Children of eight and up want to fight duels with toy robots on a living-room floor, and to see at once who has been hit. We need a radio-controlled battling robot on tracks, with arms that strike and a pilot who is thrown out when the chest is hit. The driver sends it forward, left and right; reverse isn't asked for. The arms stay where the child sets them, so that they can be aimed at an equal opponent's chest. The robot plays sounds, and its attack stops until the pilot is back in place.

It is used indoors on smooth, dusty floors at 5 to 35 °C, and it will be dropped. It answers to an existing 2.4 GHz remote. Its AA cells (IEC LR6) are up to 14.5 mm across and 50.5 mm long.

We are a toy firm with a tool room, moulding and assembly lines. Ordinary suppliers offer castings, turned parts, pressings, springs, printed circuits, textiles, packaging and catalogue parts.

| Target or limit | Value |
| --- | --- |
| Volume | 100,000 a year |
| Height, pilot seated | 190 mm at most |
| Width, torso facing ahead | 210 mm at most |
| Length, torso facing ahead | 170 mm at most |
| Mass with cells | 280 g |
| Supply | 4.5 V from AA cells |
| Electrical draw | 4.8 W at most |
| Chest blow that throws the pilot | 2 N at most |
| Pilot's flight | 100 mm or more |
| Energy of anything thrown | 0.08 J at most |
| Fall onto a wooden floor | 0.7 m, still works |
| Safety | EN 71-1, EN IEC 62115 |
| Factory cost, without cells and remote | 7 US dollars |

# The design

**What the fight asks for**

The robot has to travel, steer and punch on 4.8 W. Three AA cells give the 4.5 V, so the whole robot may draw about 1.07 A. A small brushed motor of size 130 takes about 1 A when stalled. That nearly settles how many motors there can be.

The loads are the start and end of each punch, a hit on the chest, a child leaning on an arm, and the fall.

**One motor that punches and walks**

| Layout | Motors' mass | All stalled at 4.5 V | Verdict |
| --- | --- | --- | --- |
| Two motors for the tracks, one for the arms | 3 × 17 = 51 g | 13.5 W | Can reverse, but breaks the power limit and adds mass and cost |
| One motor for wheels and arms | 17 g | 4.5 W | Can't steer without a second drive or a shifter |
| One motor that swings the torso on one-way wheels | 17 g | 4.5 W | Chosen |

Each swing of the torso throws an arm forward, and its reaction twists the base. One wheel locks and the other rolls ahead. Swings to one side steer. The cost aim decides this choice, and also the tracks: running belts would need sprockets and would drag as the base twists. Rigid shells, 1.5 mm off the floor, look the same.

The cells lie across the base. In the torso their 69 g would join the roughly 130 g, pilot included, that the motor has to swing.

**Torque at the waist**

Three spur stages give 36/10 × 36/10 × 46/12 = 49.7 to 1. The motor's 1.2 mN m at 8,000 rpm becomes 45 N mm at about 970 degrees a second, with three quarters passed on.

- A preloaded torsion spring centres the torso: 0.34 N mm a degree × 94 = 32 N mm at rest, and × 134 = 46 N mm at 40 degrees.
- Two arms of 26 g at about 75 mm and a torso of 66 g at 25 mm make 3.3 × 10⁻⁴ kg m². Three swings a second need about 50 rad/s², or 17 N mm. The armature, seen through the gears, may double that.
- A start from the middle therefore takes 32 + 34 = 66 N mm. This is over the rated 45 but under the stall torque of 105, so the motor works above its rating for part of each swing. Its heat over a whole fight must still be worked out.

A child will also hold the torso. A face clutch with six 30-degree ridges sits on the last gear. Its spring gives 17 N × 5.4 mm × tan 38.5° = 73 N mm at the ridges; with the friction at the keys and under the gear I estimate 90 N mm, under the stall. Soft buffers end the swing, and the board brakes the motor before them. In a fall, three lugs of the yoke land on the hub after 0.3 mm.

**Wheels that refuse to roll back**

Each wheel is a cup with 12 saw teeth inside and a pawl that falls in by its weight. It can roll back by one tooth, 30 degrees or 6.8 mm of tread, before it locks. The tyres run 60 mm apart. If a swing twists the base by 25 degrees, the middle moves 13 mm, less 3 mm lost in the ratchet. That is about 0.03 m/s at three swings a second, a slow shuffle. The 25 degrees are assumed: the torso's 17 N mm of reaction must also drag the front rollers sideways, 75 mm ahead of the axle. Whether it can has to be calculated before release.

**Throwing the pilot without power**

A solenoid would have to deliver 30 mJ in about 10 ms. That is 3 W of mechanical output, before its large losses, from a 4.8 W supply. A spring that the child cocks by pressing the pilot in costs no power. It pushes with 3.9 N latched and 2.8 N up, so over 9 mm it stores 3.35 N × 9 mm = 30 mJ. With 16 g of pilot and lifter, that is 190 mm of flight before friction.

The chest button carries the latch slider. Its two shoulders hold the lifter's barbs by 1.2 mm, one on each side of the spring, and the button has 3 mm of stroke. The risen lifter also closes a switch, which keeps the motor off until the lifter is latched again. Fingers on its posts can do that without the pilot, so the pilot needs a sensor of its own, which isn't in the model yet.

**Arms that stay aimed**

Each arm turns in the torso on a hollow journal with a rubber ring for friction. Lugs limit it to 83 degrees of lift. The shoulders lie at 108.5 mm and the button at 103.5 mm, so nearly level arms strike it. The elbows are fixed, which saves two joints. A 3.6 mm peg at the elbow stops the upper arm's halves from sliding when the forearm levers on them.

**Materials and processes at 100,000 a year**

| Pieces | Material | Process | What it asks of the shape |
| --- | --- | --- | --- |
| Chassis, tracks, cowl, torso, arms, pilot, wheels | ABS | injection moulding | walls near 1.4 mm, draft, split hollow limbs |
| Gears, shaft, yoke, lifter, slider, pawls | acetal | injection moulding | small gates clear of the teeth |
| Gear cases, clutch dog, waist hub | PA6 | injection moulding | run against acetal, so unlike plastics rub |
| Tyres, buffers | TPE | injection moulding | sleeves, stretched on |
| Cell contacts | stainless spring steel 301 | stamping | 0.2 mm strip, tongues bent from the plate |
| Springs | spring steel | coiling | seats and lugs in the mouldings |
| Axle | mild steel S235 | cut wire, nickel plated | plain, chamfered ends |
| Boards | FR4 | etched and soldered | two sizes, held by screws |

Bought parts are the cells, leads, motor, speaker, switches, plugs and sockets, dowel pins, rubber rings, the cell door's screw and its insert, and 30 thread-forming screws of 2.3 mm.

**Leads and cell safety**

Five leads leave the main board, each with a different plug, so none can be swapped. Only the hit switch's two thin wires cross the waist. They rise near the axis and are gripped on both sides of a loose loop. A guard protects against reversed cells, and a resettable fuse holds 0.75 A. The cell door's screw has a 2.5 mm thread in a 2.1 mm hole, so it stays with the door.

**Building and opening it**

1. Fit contacts, speaker, switch, rollers, axle and board to the chassis.
2. Close the clutch with its cross pin, then close the gearbox round it and screw it on.
3. Fit the cowl, then each wheel and at once the track that shuts it in.
4. Fit hub, buffers, return spring and yoke.
5. Build arms and ejector as units, put them in the torso front, slide it onto the yoke and screw on the back.

For service, four screws open the torso, and two more, with one plug, free the ejector as a unit.

**Against the brief**

| Target | Verdict |
| --- | --- |
| Volume | To be tested in tool and line planning; the processes suit it |
| Height | Met: 169 mm of 190 mm |
| Width | Met: about 185 mm of 210 mm, arms at their lower stop |
| Length | Met: about 146 mm of 170 mm, arms level |
| Mass | Missed: an estimated 281 g + 3 × 23 g = 350 g. Will the buyer take this, or must 70 g, a quarter of the robot without its cells, come out, mostly from the mouldings and at the cost of strength in a fall? |
| Supply | Met in voltage: three AA cells, 4.5 V. The thickest fit, 2 × 14.6 + 14.5 = 43.7 mm in 44.8 mm; the longest, 50.5 mm less a 1 mm pip, have no play in the 49.5 mm between their stops, which must move apart a little |
| Draw | Missed as it stands: play takes 0.6 A × 4.5 V = 2.7 W, but a motor start or a held torso, with sound, would take up to 1.23 A × 4.5 V = 5.5 W. So the board must mute the speaker's 0.2 A whenever the motor starts or is held, which it doesn't do yet. That leaves 1.03 A × 4.5 V = 4.6 W but puts short gaps in the sound. The motor's 1 A at stall must still be measured; if it takes more, the board must limit it |
| Chest blow | To be tested: about 1.2 to 1.6 N greased (friction 0.1 to 0.15), 2.8 N dry (0.3), over the limit of 2 N |
| Flight | To be tested: about 170 mm expected |
| Thrown energy | Met: 0.03 J at most, of 0.08 J |
| Fall, safety standards | To be tested |
| Forward, left, right; aimed arms; sound, remote; dust and 5 to 35 °C | To be tested |
| Attack stops until the pilot is back | Missed: the lifter can be latched without the pilot, who needs a sensor |
| Cost | Not costed, which must be done before release; one motor, rigid tracks and fixed elbows serve it, 48 different mouldings work against it |

I accept that there is no reverse and that the pace is slow. Two weak spots stay open. Latch and clutch depend on grease: a dry latch is too stiff, and needs a weaker ejector spring or sloped catches; a dry clutch slips at about 150 N mm, above the motor's stall, and then only the board's current limit protects the motor. A slow push on the chest rocks the robot back at about 1 N, before the latch lets go; only a quick blow fires it. If an opponent's punch doesn't, the base needs a support further back.

The model that follows doesn't have lighter mouldings, a sensor for the pilot, cell stops further apart or the speaker's mute. The buyer's answer on mass holds up its release, since thinner walls would change the moulds.

design.py (build123d, millimetres) builds the pieces and their assembly, and ends with product, the parts list, where each made piece names the folder of its shop programs. Its other words: bodies: what moves as one, the first standing still; joins: how the copies of a body hold; joints: a tree, each at 0 in the pose drawn; stops: copies that meet at the end of a range; couples: gears, screws, belts and cables; followers: pushed along until they touch; rolls: how it runs on the floor; springs: their two ends; cables: drawn only; order: each copy with the way it comes from, and how far; show: about six seconds of the product at work; along: threaded on before the wire is fixed; window: a spring in windows of both bodies; yearly: how many are made in a year; spec: the ratings, loads, sizes and flows of such a product; drives: what moves each axis; tools: tool points with their payload. Part 1 of 3:

FILE: design.py
"""RC battling robot: one motor swings the torso, one-way wheels shuffle it ahead, a hit on the chest throws the pilot."""
import functools
import math

from build123d import *


ARC = "arc"                     # marks the middle point of an arc in an outline
DRAFT = 1.0
RIB_DRAFT = 0.6
SHUT_OFF = 3                    # lean of an edge along which the mould's halves shut on each other
WALL = 1.4
FILLET = 0.6                    # in the corners between walls
PLAY = 0.2                      # between mouldings that run on each other
SCREW_D, PILOT_D, CLEAR_D, BOSS_D, HEAD_ROOM_D, SCREW_SEAT = 2.3, 1.8, 2.5, 4.6, 5.2, 2.2

# Tracks: (y, z, radius) of the nose, the tail and the top, over the ribs
TRACK_ROUNDS = [(-53, 15.5, 14), (30.5, 18, 16.5), (-2, 41, 13.5)]
TRACK_IN, TRACK_PARTING, TRACK_OUT = 4.6, 8, 42.6
TRACK_RIBS, TRACK_FIRST_RIB, TRACK_RIB_H, TRACK_RIB_W = 26, 5.5, 1.0, 2.6
TRACK_EDGE, TRACK_INSIDE = 2.5, 3.1                 # how far under the ribs' tips the bevelled edges and the band's inside lie
WEB_X, WEB_T = 33.4, 1.3
PANEL_X, PANEL_T, PANEL_DEPTH, RELIEF_X = WEB_X + WEB_T, 1.2, 3.65, 41.3
RELIEF_WHEELS = [(-53, 15.3, 9.2, 12), (-28.5, 14.8, 9.2, 12), (8, 14.8, 9.2, 12), (30.5, 18, 12, 14), (-1.5, 40.3, 9.2, 12)]    # y, z, radius, teeth
COVER_BLOCK = [(-17.6, 14.6), (-9.4, 14.6), (-6.6, 23), (-7.4, 37), (-19.6, 37), (-20.4, 23)]
BOGIE = [(-28.5, 12.8), (-19, 14.4), (-8, 14.4), (8, 12.8), (8, 16.8), (-8, 19), (-19, 19), (-28.5, 16.8)]
PANEL_PEGS, PANEL_LEAD = [(-40, 23), (15, 32)], 0.5
GATE_Y, GATE_HALF, GATE_ROOM = -15.5, 3, 0.7        # the track stands clear of the gate scars of chassis and panel

# Hip cowl and waist
STRIP_HALF, STRIP_DEPTH, STRIP_PARTING = 4.55, 2.9, 16.7
COWL_TOP = 65
COWL_PROFILE = [(0, 20), (35.5, 20), (35.3, 27), (33.2, 44, ARC), (26.2, 60.4), (24.1, 60.7), (23.2, COWL_TOP), (0, COWL_TOP)]
COWL_PANEL, COWL_PANEL_TOP, COWL_PANEL_H = [(10, -26.7), (5, -38), (42, -38), (42, 38), (5, 38), (10, 26.7)], 56.2, 0.4
SHIELD = [(0, -23), (4.9, -23), (5.3, -25.6), (3.8, -28.4, ARC), (0, -29.9)]
RING_R, RING_TOP, HUB_TOP = 21.4, 71.6, 73
HUB_SCREWS, HUB_PILOT_R = [(-12, 0), (12, 0)], 6.2
LEAD_WINDOW, LEAD_Y, LEAD_D = (-3.3, 3.3, 11.9, 16.9), 10.8, 0.7            # the window passes the hit lead's plug

# Chassis
FLOOR_Z, FLOOR_TOP, FLOOR_FRONT, FLOOR_REAR, KEEL_HALF = 2.6, 4, -58, 35, 4.4
CELL_D, CELL_L, CELL_PITCH, CELL_Y, CELL_Z = 14.3, 50.3, 14.6, -20.4, 11.4      # IEC LR6 (AA), 14.5 x 50.5 at most
BAY_HALF, BAY_FRONT, BAY_REAR, BAY_TOP, BAY_WALL = 27.4, -42.8, 2, 19, 1.3
ROOF_Z = BAY_TOP + BAY_WALL
MINUS_STOP, PLUS_STOP = 25.3, 24.2                  # meet a cell's base and its shoulder before a tongue has given 0.9
DOOR_LAP, DOOR_SCREW, DOOR_SEAT_Z, DOOR_SEAT_T, DOOR_TABS_X = 0.9, (0, -47.4), 6, 1.2, (-19.6, 19.6)
DOOR_SCREW_D, DOOR_SCREW_L, DOOR_NECK_D, DOOR_NECK_L, DOOR_HOLE_D = 2.5, 10, 1.9, 6.4, 2.1
INSERT_D, INSERT_L, INSERT_TOP = 3.5, 4, 15
CONTACT_T, CONTACT_W, CONTACT_R, CONTACT_LOW, CONTACT_SLOT = 0.2, 12, 0.6, 4.3, 0.6
TONGUE_W, TONGUE_ROOT, TONGUE_L, TONGUE_BEND, TONGUE_R, TONGUE_GAP = 5, 2, 7, 21, 0.8, 0.6      # each tongue gives 0.2 on a cell of 49.5 and 0.7 on one of 50.5
TAB_W, TAB_L, TAB_HOLE = 3, 5.6, 1.2
AXLE_Y, AXLE_D, WHEEL_R, SADDLE_X, SADDLE_HALF = 22.5, 3, 13, 24.6, 5
ROLLER_Y, ROLLER_R, ROLLER_X, ROLLER_W, ROLLER_PIN_L = -52, 5.5, 22, 7, 18
TRACK_SCREW_X, TRACK_SEAT_Z, TRACK_LUGS = 29.7, 6.2, [(-46.9, 25), (6.7, 38)]      # y of each lug, top of its rib
COWL_SCREWS = [(-21, -13.1, 44), (21, -13.1, 44), (0, 32, 24)]
SPIGOT, SPIGOT_PLAY = 1, 0.08                       # a screw boss sits so deep in the piece that it is screwed to
BOARD_AT, BOARD_SIZE, BOARD_OFF, BOARD_R, BOARD_T, BOARD_SCREWS = (0, -30.5, 26), (46, 28), (0, -2), 1.5, 1.2, [(-19, -7.5), (19, -7.5)]
# No two leads have the same JST plug, so none can be swapped; of three poles the middle one is empty
SOCKETS = {"cells": ("PH", 2, -15.2), "power": ("PH", 3, -7.2), "motor": ("EH", 2, 1.6), "hit": ("ZH", 2, 8.7), "speaker": ("ZH", 3, 15.2)}      # series, poles, x on the board
SOCKETS_Y = 8.2
JST = {"PH": (2, 1.95, 4.5, 6, 8), "EH": (2.5, 2.5, 3.8, 6, 8.1), "ZH": (1.5, 1.5, 3.5, 4.5, 5.6)}       # pitch, outer pin to the socket's end, its depth and height, the plug's top
SPEAKER_AT, SPEAKER_D, SWITCH_AT = (10.2, 17.8), 23, (-14, 30)

# One-way wheels
RATCHET_TEETH, RATCHET_TIP, RATCHET_ROOT, RIM_R, WHEEL_W, TYRE_W = 12, 8.8, 9.9, 11.2, 6.8, 5.6
PAWL_DROP, PAWL_REACH, PAWL_T, PAWL_PEG_D, PAWL_EYE_R = 5.6, 6, 2.4, 3, 2.6

# Gearbox: module 0.5, 36/10 x 36/10 x 46/12 = 49.7 to 1
MODULE, SHIFT, BACKLASH, DEDENDUM = 0.5, 0.4, 0.08, 1.35
ADDENDUM = {10: 1.2, 12: 1.2, 36: 0.6, 46: 0.75}        # by teeth; the output gear's are long, to outlast the play of its bearings
PINION_T, FIRST_T, SECOND_T, OUTPUT_T = 10, (36, 10), (36, 12), 46
RATIO = FIRST_T[0] / PINION_T * SECOND_T[0] / FIRST_T[1] * OUTPUT_T / SECOND_T[1]
MOTOR_AT, MOTOR_Z, MOTOR_BOSS_D, FIRST_GEAR_WAY = (-12, 12), 33, 6.15, 27
MOTOR_L, MOTOR_END_BOSS, MOTOR_SHAFT_L, MOTOR_SHAFT_OUT = 25, 2.3, 38, 9.4      # size 130 (FA-130)
CASE_Z, CASE_TOP, CASE_TOWER = 34.6, 50, 61.2
PINION_Z, FIRST_Z, SECOND_Z, OUTPUT_Z, PIN_Z = 35.2, 35.6, 39.3, 43, 33.9
WHEEL_FACE, PINION_H, FIRST_H, SECOND_H, OUTPUT_FACE = 2.5, 4.6, 6.8, 8.3, 4
GATE_PAD_D, FIRST_GATE_R, OUTPUT_GATE_R = 1.6, 4.4, 7.3
CASE_SCREWS = [(-10.5, -13), (19.6, -1), (-15.5, 24.5)]
CLUTCH_RIDGES, RIDGE_R, RIDGE_H, RIDGE_FLANK, DOG_R, DOG_T = 6, 5.4, 0.7, 30, 7.4, 3
CAP_Z, CAP_T, SKIRT_R, SKIRT_Z, NECK_R, KEY_HALF, CROSS_PIN_L = 58.1, 1.4, 6.1, 51.5, 5.2, 1.2, 10
SHAFT_R, SHAFT_FLAT, SHAFT_TOP, SLEEVE_R, SLEEVE_Z = 3.7, 0.7, 78.9, 4.8, 62.2

# Waist
YOKE_Z, YOKE_T, YOKE_HALF, YOKE_GRIP_X, YOKE_END = 80.2, 2.4, 12, 19.2, 25.6
WAIST_SWING, STOP_WAY, STOP_HALF = 40, -10, 1.6
BUFFER_R, BUFFER_D, BUFFER_H, BUFFER_POST_D = 16, 8.4, 5, 4
RETURN_WIRE, RETURN_R, RETURN_TURNS, RETURN_PITCH, RETURN_BEND_R, RETURN_PRELOAD = 0.8, 6.7, 5, 0.9, 1.6, 94      # 0.34 N mm a degree: 32 at rest, 46 and 950 MPa on the buffers
RETURN_Z, RETURN_TIP, RETURN_HALF = 74.3, 18.4, 2       # the lower leg's height, the legs' reach, half of the lugs that they straddle

# Torso rows: z, half width, depth to the front, depth to the back
TORSO_ROWS = [(73, 24.1, 24.1, 24.1), (78, 26.8, 26.2, 26.2), (84, 29.7, 28.4, 28.6), (90, 32.3, 30.2, 30.8), (96, 34.4, 31.5, 32.4), (102, 35.7, 32.2, 33.4), (108, 36, 32.2, 33.6),
              (114, 35.3, 31.3, 32.8), (119, 33.8, 29.6, 30.8), (123, 31.5, 27.1, 27.9), (126.3, 28.2, 23.9, 24.1), (128.7, 23.6, 19.8, 19.4), (130.1, 18.3, 15.2, 14.6), (130.9, 12.5, 10.2, 9.8)]
TORSO_FULLNESS = 2.25
ARMOUR_H, COLLAR_H = 1.1, 0.5
ARMOUR_SIDE = [(14, 114.8), (22.6, 119.2, ARC), (30.6, 125.6), (42, 125.6), (42, 97), (35, 95), (25, 86, ARC), (11, 84.2)]
ARMOUR_FRONT = [(0, 80.6), (4.5, 80.6), (7, 89.2), (15.8, 100.5, ARC), *ARMOUR_SIDE, (6.1, 74.6), (0, 74.6)]
ARMOUR_BACK = [(0, 114.8), *ARMOUR_SIDE, (0, 84.2)]
COLLAR = [(-19.5, 130.4), (0, 124.6, ARC), (19.5, 130.4), (19.5, 135), (-19.5, 135)]
BELT_PROFILE = [(0, 68.3), (23.3, 68.3), (24.1, 72.6), (25, 72.9), (26.6, 75.3), (26.3, 76), (23, 76.6), (0, 76.6)]
BELT_BORE = [(0, 68), (21.9, 68), (22.2, 75.5), (0, 75.5)]
TORSO_SCREWS = [(s * x, z) for x, z in ((23.4, 123.2), (23.5, 88)) for s in (-1, 1)]
BUTTON_Z, BUTTON_R, BUTTON_SEAT, BUTTON_REAR, BUTTON_STROKE, BEZEL_R, BEZEL_Y = 103.5, 11.1, 28.4, 27, 3, 13.3, 32.4
COCKPIT_R, COCKPIT_Z, COCKPIT_FLOOR, LINER_R = 18.5, 126.5, 127.3, 19.8
POCKET_R, POCKET_LEAN, LOBE_X, LOBE_R, LOBE_LEAN = 11.7, 6.5, 11.2, 3.6, 3.6       # at its mouth: a funnel for the pilot's belly, a lobe for each arm
POST_AT, POST_D, POST_WEB, POST_TOP = (13.6, -6.5), 3.6, 1.7, 137.2

# Trigger and ejector
LIFTER_Z, LIFTER_STROKE, LIFTER_LATCHED, STEM_D, GUIDE_D, BARB_X = 113.2, 9.8, 9, 7, 4.2, (5.4, 7.5)
FOOT_PLAY, FOOT_RAMP, FOOT_RAMP_H = 0.3, 3.2, 8
SLIDER_Z, SLIDER_T, SLIDER_HALF, SLIDER_REAR, SLIDER_TIP, SLIDER_NOSE = 96.3, 2.5, 9.4, 9, 21.4, -33.2
CATCH_Y, CATCH_LAP, SLIDER_TABS_Y, SLIDER_TAB_L, SLIDER_WAY_IN = -0.6, 1.2, (-12, 5), 4, 5
TRAY_HALF, TRAY_REAR, TRAY_LOW, TRAY_TOP, TRAY_WALL_TOP, SUMP, SPRING_ROOM = 11.4, 19, 90.5, 100.4, BUTTON_Z + 4.5, (8, 5), 2.6
LINER_SCREW, LINER_SCREW_Z, TRAY_SCREW, TRAY_EAR_END, TRAY_EAR_T, CLIP_AT = (15.4, 7.6), 113, (16.4, -16.6, 91), 19.8, 1.6, (-4.4, 22)
HIT_BODY, HIT_PLUNGER, HIT_TRAVEL, HIT_PRESSED = 4.7, 3.5, 2.2, 1.6       # the switch closes at 0.5
HIT_Y, HIT_BOARD_T, HIT_SCREW, HIT_PEG, HIT_PEG_D, HIT_SOCKET = 16.8, 1, (6.8, -0.8), (-6.8, -0.8), 2, (6.8, 4.9)      # on the board, which hangs face down

# Arms, in the arm's own plane: x along the shoulder's axis from the chest's side, -y toward the hand
SEAT_AT, SHOULDER_YAW, SHOULDER_TILT, ARM_PITCH, ARM_LIFT = (35.3, -4, 108.5), 7, 3, 54, 83
POSED_LIFT = {1: 0, -1: 5}       # of the left and the right arm, above the lower stop
BEARING_R, BEARING_L, LUG_R, LUG_HALF, LUG_T, O_RING_X, BEARING_WRAP = 6.5, 4.2, 11.5, 4, 2.6, -1.7, 1.5
SHOULDER_X, SHOULDER_LEAN, DOME_Y, DOME_LEAN, SOCKET_Y, SOCKET_LEAN = 13.6, 5, 2.6, 12, 3.4, 24
SHOULDER_STUB = [(0, -0.2), (10.4, 0.4), (13, 9), (13, 13), (0, 14)]
SHOULDER_DISC = [(0, -7.2), (12, -6.4), (16.3, -4.3, ARC), (17.9, 0), (16.4, 4.4, ARC), (12.5, 6.5), (0, 7.4)]
SHOULDER_DOME = [(0, -1), (15.8, 0), (16.4, 4.4), (14.8, 9.2, ARC), (10.4, 11.6), (0, 12.4)]
SHOULDER_SOCKET = [(0, 3), (11.6, 4), (11.2, 11.4), (10.3, 12.7), (9.1, 13), (8.5, 14.2), (0, 14.8)]
CREST_SECTION = [(-3.4, 13), (6.8, 13), (6.3, 19.6), (1.8, 20.6, ARC), (-2.9, 18.9)]
CREST_FROM, CREST_TO, CREST_LEAN = -42, 66, 14
ARM_R, ARM_BEND_R, ARM_BEND, ARM_STRAIGHT, ELBOW_AT, ELBOW_IN = 7.2, 12, 50, 14, 15.9, 2
FOREARM_AT, FOREARM_TOE = (36, -32.3), 1.8
FOREARM_BOSS, FIST_BOSS_Y, CLAW_BOSS_Y = [(0, 9), (7.6, 9.5), (5.2, 20.6), (0, 20.7)], 0, -1.6
BOSS_RIM = [(3.9, 20.2), (5.05, 20.3), (4.8, 21.15), (4.1, 21.2)]
FIST_BARREL = [(0, 16.2), (11.8, 15.4), (14.5, 14.4), (15.6, 12.4), (15.4, 11.9), (16.2, 11.2), (16.4, -2, ARC), (15.3, -16.8), (14.6, -17.4), (15.2, -18.1), (14.9, -21.4, ARC), (12.9, -23), (0, -23.8)]
CLAW_BARREL = [(0, 16.2), (11.6, 15.4), (14.1, 14.5), (14.5, 12.9), (14.2, 12.3), (15.6, 11.5), (17.1, -2, ARC), (16.9, -17.3), (15, -19.4), (14.3, -23.2), (0, -24)]
FIST_GROOVE = [(-4.2, 10.4), (-4.2, 1), (3, -5.8), (3, -15.8), (6, -15.8), (6, -4.4), (-1.2, 2.4), (-1.2, 10.4)]
ARM_SCREW, ARM_PEGS, FOREARM_SCREWS = (14.5, -3), [(5, -5.6), (5, 5.6)], [(0, 8), (0, -11)]
ELBOW_PEG_Y, ELBOW_PEG_D, ELBOW_PEG_L, ELBOW_BOSS_D, ELBOW_CORE_D, ELBOW_CORE_L = 15.3, 3.6, 2.4, 6.2, 1.6, 5        # in the forearm's frame
FIST_HIGH, FIST_LOW, FIST_PARTING, FIST_NECK, FIST_TAB_Y = 9.2, -9, 1.5, 7.4, -21.2
CLAW_R, CLAW_ROLL, CLAW_TAB_Y, FINGER_T, FINGER_TIP_T, KNUCKLE = 11.6, 3, -21.2, 8.2, 3.8, (16, -33.6)

# Pilot, from the underside of its helmet
PILOT_Z = 166.6
HELMET_PROFILE = [(0, -3), (15.7, -3), (17.9, 9, ARC), (18.3, 20.8), (12.9, 33.8, ARC), (0, 39.1)]
EAR_Z, LEG_X, BOOT_R, SOLE_Z = 16.4, 4.8, 3.9, -23.7
EAR_PROFILE = [(0, 12), (8.2, 12.4), (7.6, 20.9), (6.2, 21.2), (5.4, 24.85), (0, 25)]
VISOR_WINDOW = [(0, 7.2), (3, 7.2), (3.4, 5), (8, 5.7, ARC), (12.2, 7.4), (14.6, 16.6, ARC), (14, 26.2), (9.6, 30.2, ARC), (4.4, 32.7), (4.1, 30.8), (0, 31.2)]
BELLY_PROFILE, BELLY_BOTTOM = [(0, 2.7), (8.4, 2.7), (8.4, 1.6), (7.3, 1.5), (8.15, -5, ARC)], (8.2, -10.8, -15.9)

# ---------------------------------------------------------------- drafted features
TOP, SIDE, FRONT = Plane.XY, Plane.YZ, Plane.XZ     # levels run along +z, +x and -y
ALONG_Y = Plane((0, 0, 0), x_dir=(1, 0, 0), z_dir=(0, 1, 0))
CUT, KEEP = Mode.SUBTRACT, Mode.INTERSECT


def tan(degrees):
    return math.tan(math.radians(degrees))


def polar(r, degrees, about=(0, 0)):
    return about[0] + r * math.cos(math.radians(degrees)), about[1] + r * math.sin(math.radians(degrees))


def mirrored(half):
    """A whole outline from its right half."""
    return [*half, *((-p[0], *p[1:]) for p in reversed(half) if p[0])]


def rectangle(u0, u1, v0, v1, r=0):
    if not r:
        return [(u0, v0), (u1, v0), (u1, v1), (u0, v1)]
    corners = [(u1 - r, v0 + r), (u1 - r, v1 - r), (u0 + r, v1 - r), (u0 + r, v0 + r)]
    return [p for k, c in enumerate(corners) for p in (polar(r, 90 * k - 90, c), (*polar(r, 90 * k - 45, c), ARC), polar(r, 90 * k, c))]


def edges_of(points, level=0):
    spots, edges = [Vector(p[0], p[1], level) for p in points], []
    for i, p in enumerate(points):
        j, k = (i + 1) % len(points), (i + 2) % len(points)
        if len(p) == 2:
            edges.append(Edge.make_three_point_arc(spots[i], spots[j], spots[k]) if len(points[j]) == 3 else Edge.make_line(spots[i], spots[j]))
    return edges


def outline(points, level=0, on=TOP):
    return Wire(edges_of(points, level)).moved(on.location)


def inset(points, by):
    """The outline moved in by so much all round."""
    if not by:
        return points
    turn = math.copysign(1, sum(a[0] * b[1] - b[0] * a[1] for a, b in zip(points, [*points[1:], points[0]])))
    edges, moved, k = edges_of(points), [], -1
    inward = lambda edge, t: Vector(0, 0, turn).cross(edge.tangent_at(t))
    for p in points:
        if len(p) == 2:
            k += 1
            a, b = inward(edges[k - 1], 1), inward(edges[k], 0)
            way = (a + b) / (1 + a.dot(b))
        else:
            way = inward(edges[k], 0.5)
            p = (*tuple(edges[k].position_at(0.5))[:2], ARC)
        moved.append((p[0] + by * way.X, p[1] + by * way.Y, *p[2:]))
    return moved


def stepped(points, levels, on=TOP):
    """A solid through the outline at each (level, inset)."""
    return Solid.make_loft([outline(inset(points, by), level, on) for level, by in levels], ruled=True)


def prism(points, a, b, on=TOP, draft=DRAFT, bevel=0):
    """The outline at level a, drawn to level b and leaning in by the draft; a bevel breaks the far edge."""
    lean = abs(b - a) * tan(draft)
    return stepped(points, [(a, 0), (b - math.copysign(bevel, b - a), lean), (b, lean + bevel)] if bevel else [(a, 0), (b, lean)], on)


def parted(points, low, high, on=TOP, parting=0, draft=DRAFT, bevel=0):
    """The outline at the parting, drafted both ways from it."""
    down, up = (parting - low) * tan(draft), (high - parting) * tan(draft)
    middle = [(low + bevel, down), (parting, 0), (high - bevel, up)]
    return stepped(points, [(low, down + bevel), *middle, (high, up + bevel)] if bevel else middle, on)


def block(u0, u1, v0, v1, a, b, on=TOP, draft=DRAFT, r=0):
    return prism(rectangle(*sorted((u0, u1)), *sorted((v0, v1)), r), a, b, on, draft)


def turned(profile, on=TOP, at=(0, 0), wall=0, seam=0):
    """A profile of (radius, level) revolved about the plane's normal; with a wall, the room inside it."""
    profile = [(q[0] if p[0] else 0, *q[1:]) for p, q in zip(profile, inset(profile, wall))]
    solid = Solid.revolve(Face(outline(profile, 0, FRONT)), 360, Axis.Z)
    return solid.moved(on.location * Pos(*at) * Rot(0, 0, seam))


def dome(r, rim, crown):
    """Profile points of a spherical cap, from its rim to the axis."""
    rise = crown - rim
    ball = (r * r + rise * rise) / (2 * rise)
    return [(r, rim), (r / 2, crown - ball + math.copysign(math.sqrt(ball * ball - r * r / 4), rise), ARC), (0, crown)]


def pin(d, at, a, b, on=TOP, draft=RIB_DRAFT, lead=0):
    """A round of diameter d at level a, drafted to level b; a lead breaks the far edge."""
    r = d / 2 - abs(b - a) * tan(draft)
    tip = [(r, b - math.copysign(lead, b - a)), (r - lead, b)] if lead else [(r, b)]
    return turned([(0, a), (d / 2, a), *tip, (0, b)], on, at, seam=37)


def boss(d, at, tip, root, on=TOP):
    """A round of diameter d at its tip, which grows toward its root."""
    return pin(d, at, tip, root, on, -RIB_DRAFT)


def rib(u0, u1, v0, v1, tip, root, on=TOP):
    return block(u0, u1, v0, v1, tip, root, on, -RIB_DRAFT)


def pilot_hole(at, mouth, depth, on=TOP):
    """Cored hole for a thread-forming screw, with its lead-in; a negative depth runs down."""
    way, r = math.copysign(1, depth), PILOT_D / 2
    return turned([(0, mouth - way * 0.5), (r + 0.3, mouth - way * 0.5), (r + 0.3, mouth), (r + 0.04, mouth + way * 0.3), (r + 0.04 - abs(depth) * tan(0.55), mouth + depth), (0, mouth + depth)], on, at, seam=37)


def boss_socket(at, seat, way=1):
    """The recess, with its lead-in, that locates the tip of a screw boss."""
    r = BOSS_D / 2 + SPIGOT_PLAY
    return turned([(0, seat), (r, seat), (r + 0.02, seat + way * (SPIGOT - 0.3)), (r + 0.32, seat + way * SPIGOT), (0, seat + way * SPIGOT)], at=at, seam=37)


def beyond(level, way=1, on=TOP, size=400):
    """All that lies on one side of a level."""
    return block(-size, size, -size, size, level, level + way * size, on, 0)


def rod(a, b, r0, r1):
    """A round-ended limb from a to b."""
    a, b = Vector(a), Vector(b)
    length = (b - a).length
    return turned([*reversed(dome(r0, 0, -r0 * 0.6)), *dome(r1, length, length + r1 * 0.5)], Plane(a, z_dir=b - a), seam=25)


def fused(first, *others):
    return first.fuse(*others) if others else first


def edges_at(shape, level, on=TOP):
    return [edge for edge in shape.edges() if all(abs(on.to_local_coords(edge @ t).Z - level) < 0.001 for t in (0, 0.3, 0.7))]


def rounded(solid, mouth, on=TOP, r=FILLET):
    """The solid with all its edges rounded, but for those of its open end."""
    rim = edges_at(solid, mouth, on)
    return solid.fillet(r, [edge for edge in solid.edges() if edge not in rim])


def footed(solid, root, way=1, on=TOP, size=200):
    """The solid with a fillet round its root, on a floor (1) or under a roof (-1)."""
    ground = beyond(root, -way, on, size)
    joined = (solid + ground).solid()
    return joined.fillet(FILLET, [edge for edge in edges_at(joined, root, on) if edge.length < size]) - ground


# ---------------------------------------------------------------- outer shapes
def tangent_way(a, b):
    """Outward direction of the straight run from round a to round b, each (u, v, radius)."""
    return math.degrees(math.atan2(b[1] - a[1], b[0] - a[0]) - math.acos((a[2] - b[2]) / math.dist(a[:2], b[:2])))


def belt_outline(rounds, by=0.0):
    """The outline of a belt laid round these rounds, so far inside it."""
    points = []
    for before, (u, v, r), after in zip(rounds[-1:] + rounds, rounds, rounds[1:] + rounds):
        start = tangent_way(before, (u, v, r))
        end = start + (tangent_way((u, v, r), after) - start) % 360
        points += [polar(r - by, start, (u, v)), (*polar(r - by, (start + end) / 2, (u, v)), ARC), polar(r - by, end, (u, v))]
    return points


def track_body(stations):
    """A solid through the track's outline at each (x, depth under the ribs' tips)."""
    return stepped(belt_outline(TRACK_ROUNDS), stations, SIDE)


def track_lean(x):
    return (x - TRACK_PARTING) * tan(RIB_DRAFT)


def track_ribs():
    path, far, ribs = outline(belt_outline(TRACK_ROUNDS, TRACK_RIB_H)), TRACK_OUT - 2.6, []
    sections = [(TRACK_IN + 1.6, 0.1, -0.9), (TRACK_PARTING, 0, TRACK_RIB_H), (far, track_lean(far), TRACK_RIB_H - track_lean(far)), (TRACK_OUT - 1.2, 0.5, -0.92)]
    for k in range(TRACK_RIBS):
        run = TRACK_FIRST_RIB / path.length + k / TRACK_RIBS
        spot, way = path.position_at(run), path.tangent_at(run)
        wires = []
        for x, narrow, high in sections:
            half = TRACK_RIB_W / 2 - narrow
            corners = [spot + way * u + way.cross(Vector(0, 0, 1)) * v for u, v in ((-half - 0.7, -1), (half + 0.7, -1), (half, high), (-half, high))]
            wires.append(outline([(c.X, c.Y) for c in corners], x, SIDE))
        ribs.append(Solid.make_loft(wires, ruled=True))
    return ribs


def cowl_body(wall=0.0):
    return turned(COWL_PROFILE, wall=wall, seam=10)


@functools.cache
def torso_body(wall=0.0, side=1, past=0.0):
    """Half of the chest (1 the front, -1 the back), reaching past the seam by so much; a wall gives the room inside, a negative one the armour."""
    sections = []
    for k, (z, wide, front, back) in enumerate(TORSO_ROWS):
        low, high = TORSO_ROWS[max(k - 1, 0)], TORSO_ROWS[min(k + 1, len(TORSO_ROWS) - 1)]
        slope = math.atan2((high[1] + high[2] - low[1] - low[2]) / 2, high[0] - low[0])
        z, wide, deep = z + wall * math.sin(slope), wide - wall * math.cos(slope), (front if side > 0 else back) - wall * math.cos(slope)
        n = 2 + (TORSO_FULLNESS - 2) * min(k / 4, 1)
        ways = [polar(1, 15 * i) for i in range(13)]
        points = [Vector(wide * c / (r := (abs(c) ** n + abs(s) ** n) ** (1 / n)), -side * (deep * s / r - past * (i in (0, 12))), z) for i, (c, s) in enumerate(ways)]
        speed = deep * math.pi / 12 + past
        curve = Edge.make_spline(points, [Vector(-tan(1.5), -side, 0) * speed, Vector(-tan(1.5), side, 0) * speed], parameters=list(range(13)), scale=False)
        sections.append(Wire([curve, Edge.make_line(points[-1], points[0])]))
    return Solid.make_loft(sections)


def shoulder_place(side, lift=None):
    """The shoulder's axis (1 the left, -1 the right); with a lift, the arm's plane about it."""
    axis = Pos(side * SEAT_AT[0], *SEAT_AT[1:]) * Rot(0, 0, -side * SHOULDER_YAW) * Rot(0, -side * SHOULDER_TILT, 0)
    return axis if lift is None else axis * Rot(ARM_PITCH - lift, 0, 0)


def forearm_place(side):
    return Pos(side * FOREARM_AT[0], FOREARM_AT[1], 0) * Rot(0, 0, -side * FOREARM_TOE)


def both_sides(*solids):
    return [*solids, *(s.mirror(SIDE) for s in solids)]


def outside_seat(half, by=0.0):
    """All that lies outside the left shoulder's flat, less a depth, on the front (1) or the back (-1)."""
    seam = Pos(SEAT_AT[0] - SEAT_AT[1] * tan(SHOULDER_YAW), 0, SEAT_AT[2]) * Rot(0, 0, 1.5) * Rot(0, -SHOULDER_TILT, 0)
    return beyond(-by, 1, SIDE, 40).moved(shoulder_place(1) if half > 0 else seam)


def lead_window(low, high):
    return block(*LEAD_WINDOW, low, high, draft=0, r=0.6)


def on_arm_plane(x, y, turn):
    """A plane whose normal lies in the arm's parting, turned forward from the shoulder's axis."""
    return Plane((x, y, 0), x_dir=(0, 0, -1), z_dir=Vector(*polar(1, -turn)))


def upper_arm_tube(wall=0.0):
    """From inside the forearm, round the elbow's bend and straight on into the shoulder; in the forearm's frame."""
    end = Face(Wire.make_circle(ARM_R - wall, Plane((0, ELBOW_AT, 0), x_dir=(0, 0, -1), z_dir=(0, 1, 0))))
    pivot = Axis((-ARM_BEND_R, ELBOW_AT, 0), (0, 0, 1))
    return fused(Solid.revolve(end, ARM_BEND, pivot), Solid.extrude(end, (0, ELBOW_IN - ELBOW_AT - wall, 0)), Solid.extrude(end, (0, ARM_STRAIGHT + 2 * wall, 0)).rotate(pivot, ARM_BEND))


@functools.cache
def upper_arm_body(wall=0.0):
    """Stub, shoulder, dome, socket and bent upper arm of the left side; a wall gives the room inside."""
    rounds = [(SHOULDER_STUB, 0, 0, 0), (SHOULDER_DISC, SHOULDER_X, 0, SHOULDER_LEAN), (SHOULDER_DOME, SHOULDER_X, DOME_Y, DOME_LEAN), (SHOULDER_SOCKET, SHOULDER_X, SOCKET_Y, SOCKET_LEAN)]
    return fused(*(turned(profile, on_arm_plane(x, y, lean), wall=wall) for profile, x, y, lean in rounds), upper_arm_tube(wall).moved(forearm_place(1)))


def barrel(profile, wall=0.0):
    return turned(profile, ALONG_Y, wall=wall, seam=200)


def forearm_bosses(boss_y, wall):
    return [turned(FOREARM_BOSS, on_arm_plane(0, boss_y, turn), wall=wall, seam=90) for turn in (0, 180)]


def forearm_body(profile, boss_y, wall=0.0):
    return barrel(profile, wall).fuse(*forearm_bosses(boss_y, wall))


def forearm_room(profile, boss_y):
    """The inside of a forearm, with round corners."""
    return fused(*(solid.fillet(FILLET, solid.edges().filter_by_position(Axis.Y, -30, 11)) for solid in (barrel(profile, WALL), *forearm_bosses(boss_y, WALL))))


def helmet_body(wall=0.0):
    """The helmet with its ear pods; its underside rises from the seam by the draft."""
    ears = [turned(EAR_PROFILE, Plane((0, 0, EAR_Z), x_dir=(0, 0, -1), z_dir=(s, 0, 0)), wall=wall) for s in (1, -1)]
    return turned(HELMET_PROFILE, wall=wall, seam=50).fuse(*ears).cut(prism(mirrored([(0, wall), (30, wall + 30 * tan(DRAFT)), (30, -9), (0, -9)]), -30, 30, SIDE, 0))


# ---------------------------------------------------------------- tracks and cowl
PANEL_FOOT = TRACK_ROUNDS[0][1] - TRACK_ROUNDS[0][2] + PANEL_DEPTH


def chassis_notch():
    return block(FLOOR_FRONT - PLAY, FLOOR_REAR + PLAY, -4, 8, WEB_X, 2, SIDE, -SHUT_OFF)


def gate_pockets():
    """One beside the chassis' edge, and one through the web under the panel's."""
    pockets = [(0, WEB_X + GATE_ROOM), (PANEL_FOOT - GATE_ROOM, PANEL_X + PANEL_T + PLAY)]
    return [block(GATE_Y - GATE_HALF, GATE_Y + GATE_HALF, low, PANEL_FOOT + GATE_ROOM, WEB_X, deep, SIDE, SHUT_OFF) for low, deep in pockets]


def cowl_notch():
    return cowl_body(-COWL_PANEL_H - 0.15) & beyond(WEB_X - 0.2, -1, SIDE)


def lug_holes():
    return [pilot_hole((TRACK_SCREW_X, y), TRACK_SEAT_Z, 7.4) for y, top in TRACK_LUGS]


@functools.cache
def make_left_track():
    with BuildPart() as track:
        shoulder = TRACK_OUT - 2.4
        add(track_body([(TRACK_IN, TRACK_EDGE), (TRACK_PARTING, TRACK_RIB_H), (shoulder, TRACK_RIB_H + track_lean(shoulder)), (TRACK_OUT, TRACK_EDGE)]))
        add(track_ribs())
        add(rounded(track_body([(TRACK_IN, TRACK_INSIDE), (WEB_X, TRACK_INSIDE + track_lean(WEB_X + 4))]), TRACK_IN, SIDE), mode=CUT)
        add(rounded(track_body([(PANEL_X, PANEL_DEPTH - 0.15), (TRACK_OUT, PANEL_DEPTH - 0.35)]), TRACK_OUT, SIDE), mode=CUT)
        add([cowl_notch(), chassis_notch(), *gate_pockets()], mode=CUT)
        for y, top in TRACK_LUGS:                   # screwed to the chassis from below
            add(rib(y - 2.35, y + 2.35, TRACK_SEAT_Z + 0.03, TRACK_SEAT_Z + 8.6, TRACK_SCREW_X - 2.4, WEB_X, SIDE))
            add(rib(y - 0.55, y + 0.55, TRACK_SEAT_Z + 8, top, WEB_X - 4.5, WEB_X, SIDE))
        add(lug_holes(), mode=CUT)
        with BuildSketch(SIDE.offset(WEB_X)):       # holes for the panel's pegs and the axle
            with Locations(*PANEL_PEGS):
                Circle(CLEAR_D / 2)
            with Locations((AXLE_Y, WHEEL_R)):
                Circle(AXLE_D / 2 + 0.1)
        extrude(amount=WEB_T, mode=CUT)
    return track.part


def make_right_track():
    return mirror(make_left_track(), about=SIDE)


def relief_hollows():
    """The side panel's wheels, bogie and cover block are cored out from behind."""
    cups = [pin(2 * r - 5.4, (y, z), PANEL_X - 1, RELIEF_X - 1.5, SIDE, 2) for y, z, r, teeth in RELIEF_WHEELS]
    hollows = [*cups, prism(inset(COVER_BLOCK, 1.3), PANEL_X - 1, RELIEF_X + 0.3, SIDE), prism(inset(BOGIE, 1.2), PANEL_X - 1, RELIEF_X - 1.6, SIDE)]
    return [rounded(hollow, PANEL_X - 1, SIDE) for hollow in hollows]


@functools.cache
def make_left_panel():
    face = PANEL_X + PANEL_T
    with BuildPart() as panel:
        add(track_body([(PANEL_X, PANEL_DEPTH + PANEL_LEAD), (PANEL_X + PANEL_LEAD, PANEL_DEPTH), (face, PANEL_DEPTH + 0.03)]))
        add(prism([(-9, 25), (3, 25), (3, 26.4), (9.5, 26.4), (9.5, 29.6), (3, 29.6), (3, 31.6), (-9, 31.6)], face, face + 2.8, SIDE, bevel=0.5))              # damper
        for y, z, r, teeth in RELIEF_WHEELS:
            rim = [polar(radius, 360 * (k + part) / teeth, (y, z)) for k in range(teeth) for radius, part in ((r - 1.4, 0), (r, 0.1), (r, 0.56), (r - 1.4, 0.66))]
            add(prism(rim, face, RELIEF_X, SIDE, 1.5))
            hub = 0.56 * r
            add(turned([(0.5, 0), (hub, 0), (hub - 0.4, 0.7), (hub - 1.2, 0.7), (hub - 1.5, 0.3), (1.6, 0.6), (0.8, 0.6)], SIDE.offset(RELIEF_X), (y, z)))
        add(footed(prism(BOGIE, face, RELIEF_X + 1.4, SIDE, bevel=0.3), face, on=SIDE))        # its arms lie over the two road wheels, and end in their hubs
        for y, z, r, teeth in RELIEF_WHEELS[1:3]:
            add(pin(5.6, (y, z), RELIEF_X - 0.2, RELIEF_X + 1.7, SIDE, 3, lead=0.4))
            add(pin(1.2, (y, z), RELIEF_X + 1.7, RELIEF_X + 0.9, SIDE, 5), mode=CUT)
        add(footed(prism(COVER_BLOCK, face, RELIEF_X + 2.2, SIDE, bevel=0.9), face, on=SIDE))
        add([block(-17.2, -9.8, z, z + 1.8, RELIEF_X + 2.3, RELIEF_X + 1.5, SIDE, 12) for z in (22.6, 26.4, 30.2)], mode=CUT)      # vents
        add(relief_hollows(), mode=CUT)
        add([pin(CLEAR_D - 0.1, at, PANEL_X, PANEL_X - 2.4, SIDE, lead=0.4) for at in PANEL_PEGS])
    return panel.part


def make_right_panel():
    return mirror(make_left_panel(), about=SIDE)


def under_cowl():
    """All that lies under the cowl's rim and strip; the ends lean out on their way down, so that they leave the mould."""
    depth = STRIP_DEPTH + WALL
    (y0, z0, r0), (y1, z1, r1) = TRACK_ROUNDS[:2]
    body = track_body([(-60, depth), (60, depth)]) + block(-60, 60, -70, 70, 0, z0, draft=0)
    return body & block(-60, 60, y0 - r0 + depth + 1.3, y1 + r1 - depth - 0.9, 0, 70, draft=SHUT_OFF)


@functools.cache
def make_cowl():
    with BuildPart() as cowl:
        add(cowl_body())
        add(both_sides(cowl_body(-COWL_PANEL_H) & prism(COWL_PANEL, 20, COWL_PANEL_TOP, draft=RIB_DRAFT)))
        add(cowl_body(-0.9) & prism(mirrored(SHIELD), 50, 62.2, bevel=0.3))
        strip = track_body([(-9, STRIP_DEPTH), (9, STRIP_DEPTH)]) & parted(rectangle(-STRIP_HALF, STRIP_HALF, -70, 70), 0, 60, parting=STRIP_PARTING, draft=RIB_DRAFT)
        add(strip & prism([(-70, 9.5), (-20, 9.5), (20, 12), (70, 12), (70, 60), (-70, 60)], -9, 9, SIDE, 0))
        add([rounded(cowl_body(WALL), COWL_PROFILE[0][1] + WALL), under_cowl()], mode=CUT)
        for x, y, z in COWL_SCREWS:
            add(boss(BOSS_D, (x, y), z, COWL_TOP) & cowl_body(WALL / 3))
            add(pilot_hole((x, y), z, 12), mode=CUT)
        for at in HUB_SCREWS:
            add(footed(boss(BOSS_D, at, COWL_TOP - 8.6, COWL_TOP - 1), COWL_TOP - WALL, -1))
            add(pilot_hole(at, COWL_TOP, -7.4), mode=CUT)
        with BuildSketch(TOP.offset(COWL_TOP)):
            Circle(HUB_PILOT_R + 0.1)
        extrude(amount=-WALL, mode=CUT)
        add(lead_window(COWL_TOP - WALL, COWL_TOP), mode=CUT)
    return cowl.part


# ---------------------------------------------------------------- chassis and cell bay
CELLS_Y = [CELL_Y + k * CELL_PITCH for k in (-1, 0, 1)]
CELLS_WAY = (1, -1, 1)                              # the end of the bay at which each cell has its plus
CONTACT_X = BAY_HALF - (CONTACT_LOW - FLOOR_TOP) * tan(RIB_DRAFT)       # the contacts lie on the bay's end walls
TRACK_SCREWS = [(s * TRACK_SCREW_X, y) for s in (1, -1) for y, top in TRACK_LUGS]
CONTACTS = [(1, CELLS_Y[0], 1), (-1, CELLS_Y[2], 1), (-1, CELL_Y - CELL_PITCH / 2, 2), (1, CELL_Y + CELL_PITCH / 2, 2)]     # end of the bay, y, cells


def contact_half(cells):
    return (CONTACT_W + (cells - 1) * CELL_PITCH) / 2


def door_outline(by):
    """The door, with the ear for its screw, so far inside its recess."""
    half, front, rear = BAY_HALF + DOOR_LAP, BAY_FRONT - DOOR_LAP, BAY_REAR + DOOR_LAP
    ear = [polar(4, 225, DOOR_SCREW), (*polar(4, 270, DOOR_SCREW), ARC), polar(4, 315, DOOR_SCREW)]
    return inset([(half, rear), (-half, rear), (-half, front), (-9.4, front), *ear, (9.4, front), (half, front)], by)


def tab_slots():
    return [block(end * (CONTACT_X - 1.1), end * (CONTACT_X - 0.1), y - 1.7, y + 1.7, BAY_TOP - FILLET - 0.1, ROOF_Z + 1, draft=0) for end, y, cells in CONTACTS if cells == 1]


def bay_room():
    """The cell bay with the slots that hold the contacts, the stops for the cells, the door's recess and the notches for its tabs."""
    lip = CONTACT_X - CONTACT_SLOT
    box = block(-BAY_HALF, BAY_HALF, BAY_FRONT, BAY_REAR, FLOOR_TOP, BAY_TOP, draft=RIB_DRAFT)
    room = rounded(box, FLOOR_TOP).fuse(*(box & slot for slot in tab_slots()))
    room -= [prism([(y - 2.2, BAY_TOP + 1), (y - 0.5, BAY_TOP - 2.2), (y + 0.5, BAY_TOP - 2.2), (y + 2.2, BAY_TOP + 1)], -14, 14, SIDE, 0) for y in (CELL_Y - CELL_PITCH / 2, CELL_Y + CELL_PITCH / 2)]
    for end, y, cells in CONTACTS:
        half = contact_half(cells)
        for s in (-1, 1):
            hook = [(MINUS_STOP, half - 1.1), (lip + 0.1, half - 1.1), (lip + 0.1, half - 0.12), (BAY_HALF + 1, half - 0.12), (BAY_HALF + 1, half + 2.1), (MINUS_STOP, half + 2.1)]
            room -= prism([(end * u, y + s * v) for u, v in hook], BAY_TOP + 1, 8, draft=RIB_DRAFT)
    for y, end in zip(CELLS_Y, CELLS_WAY):
        room -= block(end * PLUS_STOP, end * (PLUS_STOP + 1.5), y - 6.6, y + 6.6, BAY_TOP + 1, 8.5, draft=RIB_DRAFT) - block(-40, 40, y - 3.3, y + 3.3, 8, CELL_Z + 3.4)
    notches = [block(x - 2.8, x + 2.8, BAY_REAR - 2, BAY_REAR + BAY_WALL + 0.4, FLOOR_Z - 1, FLOOR_TOP + 1.7) for x in DOOR_TABS_X]
    return room.fuse(prism(door_outline(-0.05), FLOOR_Z - 1, FLOOR_TOP), pin(7.8, DOOR_SCREW, FLOOR_TOP, DOOR_SEAT_Z), pin(DOOR_SCREW_D + 0.4, DOOR_SCREW, DOOR_SEAT_Z, INSERT_TOP - INSERT_L), *notches)


def tower_wells():
    deep = [pin(HEAD_ROOM_D + 0.2, (x, y), BAY_TOP - 1 if y < 0 else FLOOR_Z - 1, z - WALL, draft=0.55) for x, y, z in COWL_SCREWS]
    return deep + [pin(HEAD_ROOM_D - 0.2, at, FLOOR_Z - 1, TRACK_SEAT_Z - WALL) for at in TRACK_SCREWS]


def side_cores():
    """Holes across the left half of the chassis. The roller's pin is 0.08 tight between six flats of its inner bearing, which give without bursting; the axle is 0.05 tight in each saddle."""
    roller, axle, pin_end = (ROLLER_Y, ROLLER_R), (AXLE_Y, WHEEL_R), WEB_X - ROLLER_PIN_L - 0.6
    flats = prism([polar(1.92 / math.sqrt(3), 60 * k, roller) for k in range(6)], ROLLER_X, pin_end, SIDE, 0) & pin(2.16, roller, ROLLER_X, pin_end, SIDE, 0)
    return [pin(2.4, roller, WEB_X + 1, ROLLER_X, SIDE, 0.55) + flats,
            pin(AXLE_D + 0.4, axle, WEB_X + 1, SADDLE_X - 0.3, SIDE, 0.55) + pin(AXLE_D - 0.05, axle, SADDLE_X - 0.3, SADDLE_X - 2.4, SIDE, 0)]


KEELS = [[(-52.5, FLOOR_Z), (-58.4, 5.6, ARC), (-62.2, 9.4), (-60.4, 9.4), (-57.4, 6.7, ARC), (-52.5, FLOOR_TOP + 0.2), (-51.5, FLOOR_TOP), (-51.5, FLOOR_Z)],
         [(36.4, FLOOR_Z), (40.2, 7.6, ARC), (42.6, 11.9), (41, 11.9), (38.9, 8.3, ARC), (35.6, FLOOR_TOP), (35.6, FLOOR_Z)]]

@functools.cache
def make_chassis():
    inner, outer = ROLLER_X - ROLLER_W / 2 - 0.3, ROLLER_X + ROLLER_W / 2 + 0.3
    wheel = [(WEB_X, AXLE_Y - 10.8), (SADDLE_X, AXLE_Y - 10.8), (SADDLE_X, FLOOR_REAR)]
    roller = [(inner, FLOOR_FRONT), (inner, ROLLER_Y + 5.7), (outer, ROLLER_Y + 5.7), (outer, FLOOR_FRONT)]
    with BuildPart() as chassis:
        add(prism(mirrored([(0, -52.5), (KEEL_HALF, -52.5), (8, FLOOR_FRONT), *roller, (WEB_X, FLOOR_FRONT), *wheel, (KEEL_HALF, FLOOR_REAR), (KEEL_HALF, 36.4), (0, 36.4)]), FLOOR_Z, FLOOR_TOP, draft=0))
        add([prism(keel, -KEEL_HALF, KEEL_HALF, SIDE, 0) for keel in KEELS])
        half, front, rear = BAY_HALF + BAY_WALL, BAY_FRONT - BAY_WALL, BAY_REAR + BAY_WALL
        add(rounded(block(-half, half, front, rear, FLOOR_TOP, ROOF_Z, draft=RIB_DRAFT), FLOOR_TOP, r=FILLET + BAY_WALL))
        flange = footed(block(-half - 0.8, half + 0.8, front - 0.8, rear + 0.8, FLOOR_TOP, FLOOR_TOP + 1.2), FLOOR_TOP)
        add(flange.cut(*(block(x - 2.8, x + 2.8, rear, rear + 2, 0, 9, draft=0) for x in DOOR_TABS_X)))
        add(prism(mirrored([(0, front + 0.5), (11.4, front + 0.5), (3.4, DOOR_SCREW[1] - 3.6), (0, DOOR_SCREW[1] - 3.6)]), FLOOR_TOP, FLOOR_TOP + 1.3))      # over the door's ear
        add([pin(10.2, DOOR_SCREW, FLOOR_TOP, DOOR_SEAT_Z + 1.2), boss(INSERT_D + 3, DOOR_SCREW, INSERT_TOP, DOOR_SEAT_Z), block(-2.4, 2.4, DOOR_SCREW[1], front + 0.6, DOOR_SEAT_Z, INSERT_TOP - 0.4)])
        add(pin(INSERT_D, DOOR_SCREW, INSERT_TOP, INSERT_TOP - INSERT_L, draft=0), mode=CUT)        # the insert is set from inside, and the screw pulls it onto a shoulder
        for x, y, z in COWL_SCREWS:
            root = ROOF_Z if y < 0 else FLOOR_TOP
            add(footed(pin(8, (x, y), root - 1, z + SPIGOT, draft=0.55), root))
        add([boss_socket((x, y), z) for x, y, z in COWL_SCREWS], mode=CUT)
        x, y, z = COWL_SCREWS[1]        # gussets tie the front towers to the bay's walls
        low = BAY_TOP - FILLET
        gussets = [prism([(x + 3, low), (half - 0.3, low), (half - 0.4, ROOF_Z + 1), (x + 3, ROOF_Z + 9)], -y - 1, -y + 1, FRONT, 0) & block(0, 40, y - 0.7, y + 0.7, low, z, draft=RIB_DRAFT),
                   prism([(y + 3, low), (rear - 0.3, low), (rear - 0.4, ROOF_Z + 2), (y + 3, ROOF_Z + 9)], x - 1, x + 1, SIDE, 0) & block(x - 0.7, x + 0.7, -40, 40, low, z, draft=RIB_DRAFT)]
        add(both_sides(*gussets))
        add([pin(7.2, at, FLOOR_TOP, TRACK_SEAT_Z) for at in TRACK_SCREWS])
        for x0, x1 in ((inner - 4.3, inner), (outer, WEB_X + 9)):       # bearings of the roller's pin
            add(both_sides(block(x0, x1, ROLLER_Y - 2.3, ROLLER_Y + 2.3, FLOOR_TOP, ROLLER_R + 2.4) & beyond(WEB_X, -1, SIDE)))
        add(both_sides(block(SADDLE_X - 1.7, SADDLE_X, AXLE_Y - SADDLE_HALF, AXLE_Y + SADDLE_HALF, FLOOR_TOP, WHEEL_R + 4.4, draft=RIB_DRAFT)))
        add(both_sides(block(SADDLE_X - 1.65, SADDLE_X - 0.05, BAY_REAR, FLOOR_REAR - 0.1, FLOOR_TOP, WHEEL_R - 3.6, draft=RIB_DRAFT)))      # ties the saddle to the cell bay
        posts = [(at, MOTOR_Z, 8) for at in CASE_SCREWS[:2]] + [((BOARD_AT[0] + x, BOARD_AT[1] + y), BOARD_AT[2], 5.6) for x, y in BOARD_SCREWS]
        for at, top, depth in posts:
            add([footed(boss(BOSS_D, at, top, ROOF_Z - 0.5), ROOF_Z), pin(BOSS_D + 0.3 + 2 * FILLET, at, ROOF_Z, ROOF_Z - 0.5, draft=-DRAFT)])      # a pad carries the fillet past the roof's edge
            add(pilot_hole(at, top, -depth), mode=CUT)
        add([pin(2.4, (x, BOARD_AT[1] + BOARD_OFF[1] + BOARD_SIZE[1] / 2 - 2), ROOF_Z - 0.5, BOARD_AT[2]) for x, y in BOARD_SCREWS])       # rests for the board
        seat = MOTOR_Z - MOTOR_L - 0.3      # a ring round the motor's end boss; its shaft ends 0.4 over the floor
        add(footed(turned([(5.1, FLOOR_TOP), (6.4, FLOOR_TOP), (6.35, seat), (5.5, seat), (5.14, seat - 0.4)], at=MOTOR_AT), FLOOR_TOP))
        add([block(SPEAKER_D / 2 + 0.1, SPEAKER_D / 2 + 1.2, -2, 2, FLOOR_TOP, FLOOR_TOP + 2.4).moved(Pos(*SPEAKER_AT) * Rot(0, 0, a)) for a in (60, 180 - 25, -60)])
        x, y = SWITCH_AT
        add(block(x - 5.6, x + 5.6, y - 3.2, y + 3.2, FLOOR_TOP, FLOOR_TOP + 2.8) - block(x - 4.4, x + 4.4, y - 2, y + 2, FLOOR_TOP + 2.9, FLOOR_TOP))
        add([bay_room(), *tower_wells(), *both_sides(*side_cores())], mode=CUT)
        add([pin(CLEAR_D, (x, y), z - 2, z + 1, draft=0) for x, y, z in (*COWL_SCREWS, *((*at, TRACK_SEAT_Z) for at in TRACK_SCREWS))], mode=CUT)
        add(tab_slots(), mode=CUT)
        with BuildSketch(TOP.offset(FLOOR_Z)):
            with Locations(SPEAKER_AT):             # grille
                Circle(0.9)
                with PolarLocations(3.8, 6):
                    Circle(0.9)
                with PolarLocations(7.6, 12):
                    Circle(0.9)
            with Locations(SWITCH_AT):
                Rectangle(4.2, 2)
        extrude(amount=FLOOR_TOP - FLOOR_Z, mode=CUT)
    return chassis.part


def door_well():
    return pin(HEAD_ROOM_D - 0.2, DOOR_SCREW, FLOOR_Z - 1, DOOR_SEAT_Z - DOOR_SEAT_T)


def make_door():
    """Its hole is smaller than the thread of its necked screw, which so stays with it (EN IEC 62115)."""
    with BuildPart() as door:
        add(prism(door_outline(PLAY), FLOOR_Z, FLOOR_TOP))
        add(pin(7.3, DOOR_SCREW, FLOOR_TOP - 0.5, DOOR_SEAT_Z))
        edge = BAY_REAR + DOOR_LAP - PLAY
        tab = [(edge - 2, FLOOR_TOP - 0.5), (edge - 0.1, FLOOR_TOP - 0.5), (edge - 0.1, FLOOR_TOP + 0.1), (edge + 2.8, FLOOR_TOP + 0.1), (edge + 2.4, FLOOR_TOP + 1.2), (edge - 1.6, FLOOR_TOP + 1.2)]
        add([prism(tab, x - 2.4, x + 2.4, SIDE, 0) for x in DOOR_TABS_X])
        add([door_well(), pin(DOOR_HOLE_D, DOOR_SCREW, FLOOR_Z, DOOR_SEAT_Z + 1, draft=0)], mode=CUT)
    return door.part


# ---------------------------------------------------------------- one-way wheels and rollers
COVER_X, COVER_T = SADDLE_X + 0.05, 1.2
WHEEL_X = COVER_X + COVER_T + 0.25
AXLE_L, AXLE_CHAMFER = 2 * PANEL_X - 0.4, 0.3
PAWL_TIP_R = RATCHET_ROOT - 0.1
PAWL_TIP_WAY = math.degrees(math.acos((PAWL_DROP ** 2 + PAWL_TIP_R ** 2 - PAWL_REACH ** 2) / (2 * PAWL_DROP * PAWL_TIP_R))) - 90


def ratchet_room():
    pitch = 360 / RATCHET_TEETH
    teeth = [polar(r, PAWL_TIP_WAY + 1 + k * pitch + more) for k in range(RATCHET_TEETH) for r, more in ((RATCHET_ROOT, 0), (RATCHET_TIP, 0), (RATCHET_TIP, 4))]
    lead_in = pin(2 * RATCHET_ROOT + 0.3, (0, 0), 0, 0.8, SIDE, 58)
    return (prism(teeth, 0, 2.9, SIDE, 0) + lead_in) - pin(5.4, (0, 0), 4, -1, SIDE)


@functools.cache
def make_left_wheel():
    """A cup with saw teeth inside; the pawl lets it roll forward only."""
    bore = (AXLE_D + PLAY) / 2
    with BuildPart() as wheel:
        add(turned([(bore, 0), (RIM_R + 0.7, 0), (RIM_R + 0.7, 0.9), (RIM_R + 0.03, 0.9), (RIM_R - 0.03, WHEEL_W - 0.5), (RIM_R - 0.4, WHEEL_W - 0.1), (RIM_R - 1.3, WHEEL_W - 0.1), (RIM_R - 1.4, 4.2),
                    (2.8, 4.2), (2.7, WHEEL_W + 0.3), (bore + 0.3, WHEEL_W + 0.3), (bore + 0.07, WHEEL_W)], SIDE))
        add(ratchet_room(), mode=CUT)
    return wheel.part


def make_right_wheel():
    return mirror(make_left_wheel(), about=SIDE)


def make_tyre():
    with BuildPart() as tyre:
        with BuildSketch(SIDE):
            Circle(WHEEL_R)
            Circle(RIM_R - 0.25, mode=CUT)
            with PolarLocations(WHEEL_R + 0.1, 24, start_angle=7.5):
                Circle(0.55, mode=CUT)
        extrude(amount=TYRE_W)
    return tyre.part


def make_ratchet_cover():
    """Closes the wheel and carries the pawl; two keys straddle the chassis' saddle."""
    with BuildPart() as cover:
        with BuildSketch(SIDE):
            Circle(WHEEL_R - FLOOR_Z)
            Circle((AXLE_D + PLAY) / 2, mode=CUT)
        extrude(amount=COVER_T)
        add(pin(PAWL_PEG_D, (0, -PAWL_DROP), COVER_T, COVER_T + PAWL_T + 0.5, SIDE, 0, lead=0.3))
        add([block(s * SADDLE_HALF, s * (SADDLE_HALF + 2), -3, 4.2, 0, -1.4, SIDE) for s in (-1, 1)])
    return cover.part


def make_pawl():
    """Falls into the teeth by its weight; the wheel's web keeps it on its peg."""
    tip = Vector(*polar(PAWL_TIP_R, PAWL_TIP_WAY)) + Vector(0, PAWL_DROP)
    heel = Vector(*polar(PAWL_TIP_R - 1.2, PAWL_TIP_WAY)) + Vector(0, PAWL_DROP)
    with BuildPart() as pawl:
        with BuildSketch(SIDE):
            Circle(PAWL_EYE_R)
            Polygon(polar(PAWL_EYE_R - 0.1, -85), (tip.X, tip.Y), (heel.X, heel.Y), polar(PAWL_EYE_R - 0.1, 30), align=None)
            Circle((PAWL_PEG_D + PLAY) / 2, mode=CUT)
        extrude(amount=PAWL_T)
    return pawl.part


def make_axle():
    with BuildPart() as axle:
        Cylinder(AXLE_D / 2, AXLE_L, rotation=(0, 90, 0))
        chamfer(axle.edges().filter_by(GeomType.CIRCLE), AXLE_CHAMFER)
    return axle.part


def make_roller():
    half = ROLLER_W / 2
    with BuildPart() as roller:
        side = [(ROLLER_R - 0.1, half - 0.5), (ROLLER_R - 0.5, half - 0.1), (ROLLER_R - 1.3, half - 0.1), (ROLLER_R - 1.4, 0.8), (2.4, 0.8), (2.3, half), (1.16, half)]
        add(turned([(ROLLER_R, 0), *side, (1.1, 0), *((r, -x) for r, x in reversed(side))], SIDE))
    return roller.part


# ---------------------------------------------------------------- gearbox, clutch and waist
def centres(a, b):
    return MODULE * (a + b) / 2


def way_to(a, b):
    return math.degrees(math.atan2(b[1] - a[1], b[0] - a[0]))


FIRST_AT = polar(centres(PINION_T, FIRST_T[0]), FIRST_GEAR_WAY, MOTOR_AT)
LAST_STEP, MIDDLE_STEP, FIRST_OUT = centres(SECOND_T[1], OUTPUT_T), centres(FIRST_T[1], SECOND_T[0]), math.hypot(*FIRST_AT)
SECOND_AT = polar(LAST_STEP, way_to((0, 0), FIRST_AT) - math.degrees(math.acos((FIRST_OUT ** 2 + LAST_STEP ** 2 - MIDDLE_STEP ** 2) / (2 * FIRST_OUT * LAST_STEP))))
CASE_ROUNDS = [(0, 0, 14.2), (*SECOND_AT, 11.4), (*FIRST_AT, 11.4), (*MOTOR_AT, 7)]
CASE_WALL = 1.2


def meshed(turn, teeth, at, other_teeth, other_at):
    """The turn at which a gear meshes with one that stands at this turn."""
    way = way_to(at, other_at)
    return way + 180 + 180 / other_teeth - (turn - way) * teeth / other_teeth


SECOND_TURN = meshed(0, OUTPUT_T, (0, 0), SECOND_T[1], SECOND_AT)
FIRST_TURN = meshed(SECOND_TURN, SECOND_T[0], SECOND_AT, FIRST_T[1], FIRST_AT)
PINION_TURN = meshed(FIRST_TURN, FIRST_T[0], FIRST_AT, PINION_T, MOTOR_AT)


def shift_of(teeth):
    """Pinions are shifted out and wheels in."""
    return SHIFT if teeth < 17 else -SHIFT


def tip_radius(teeth):
    return MODULE * (teeth / 2 + ADDENDUM[teeth])
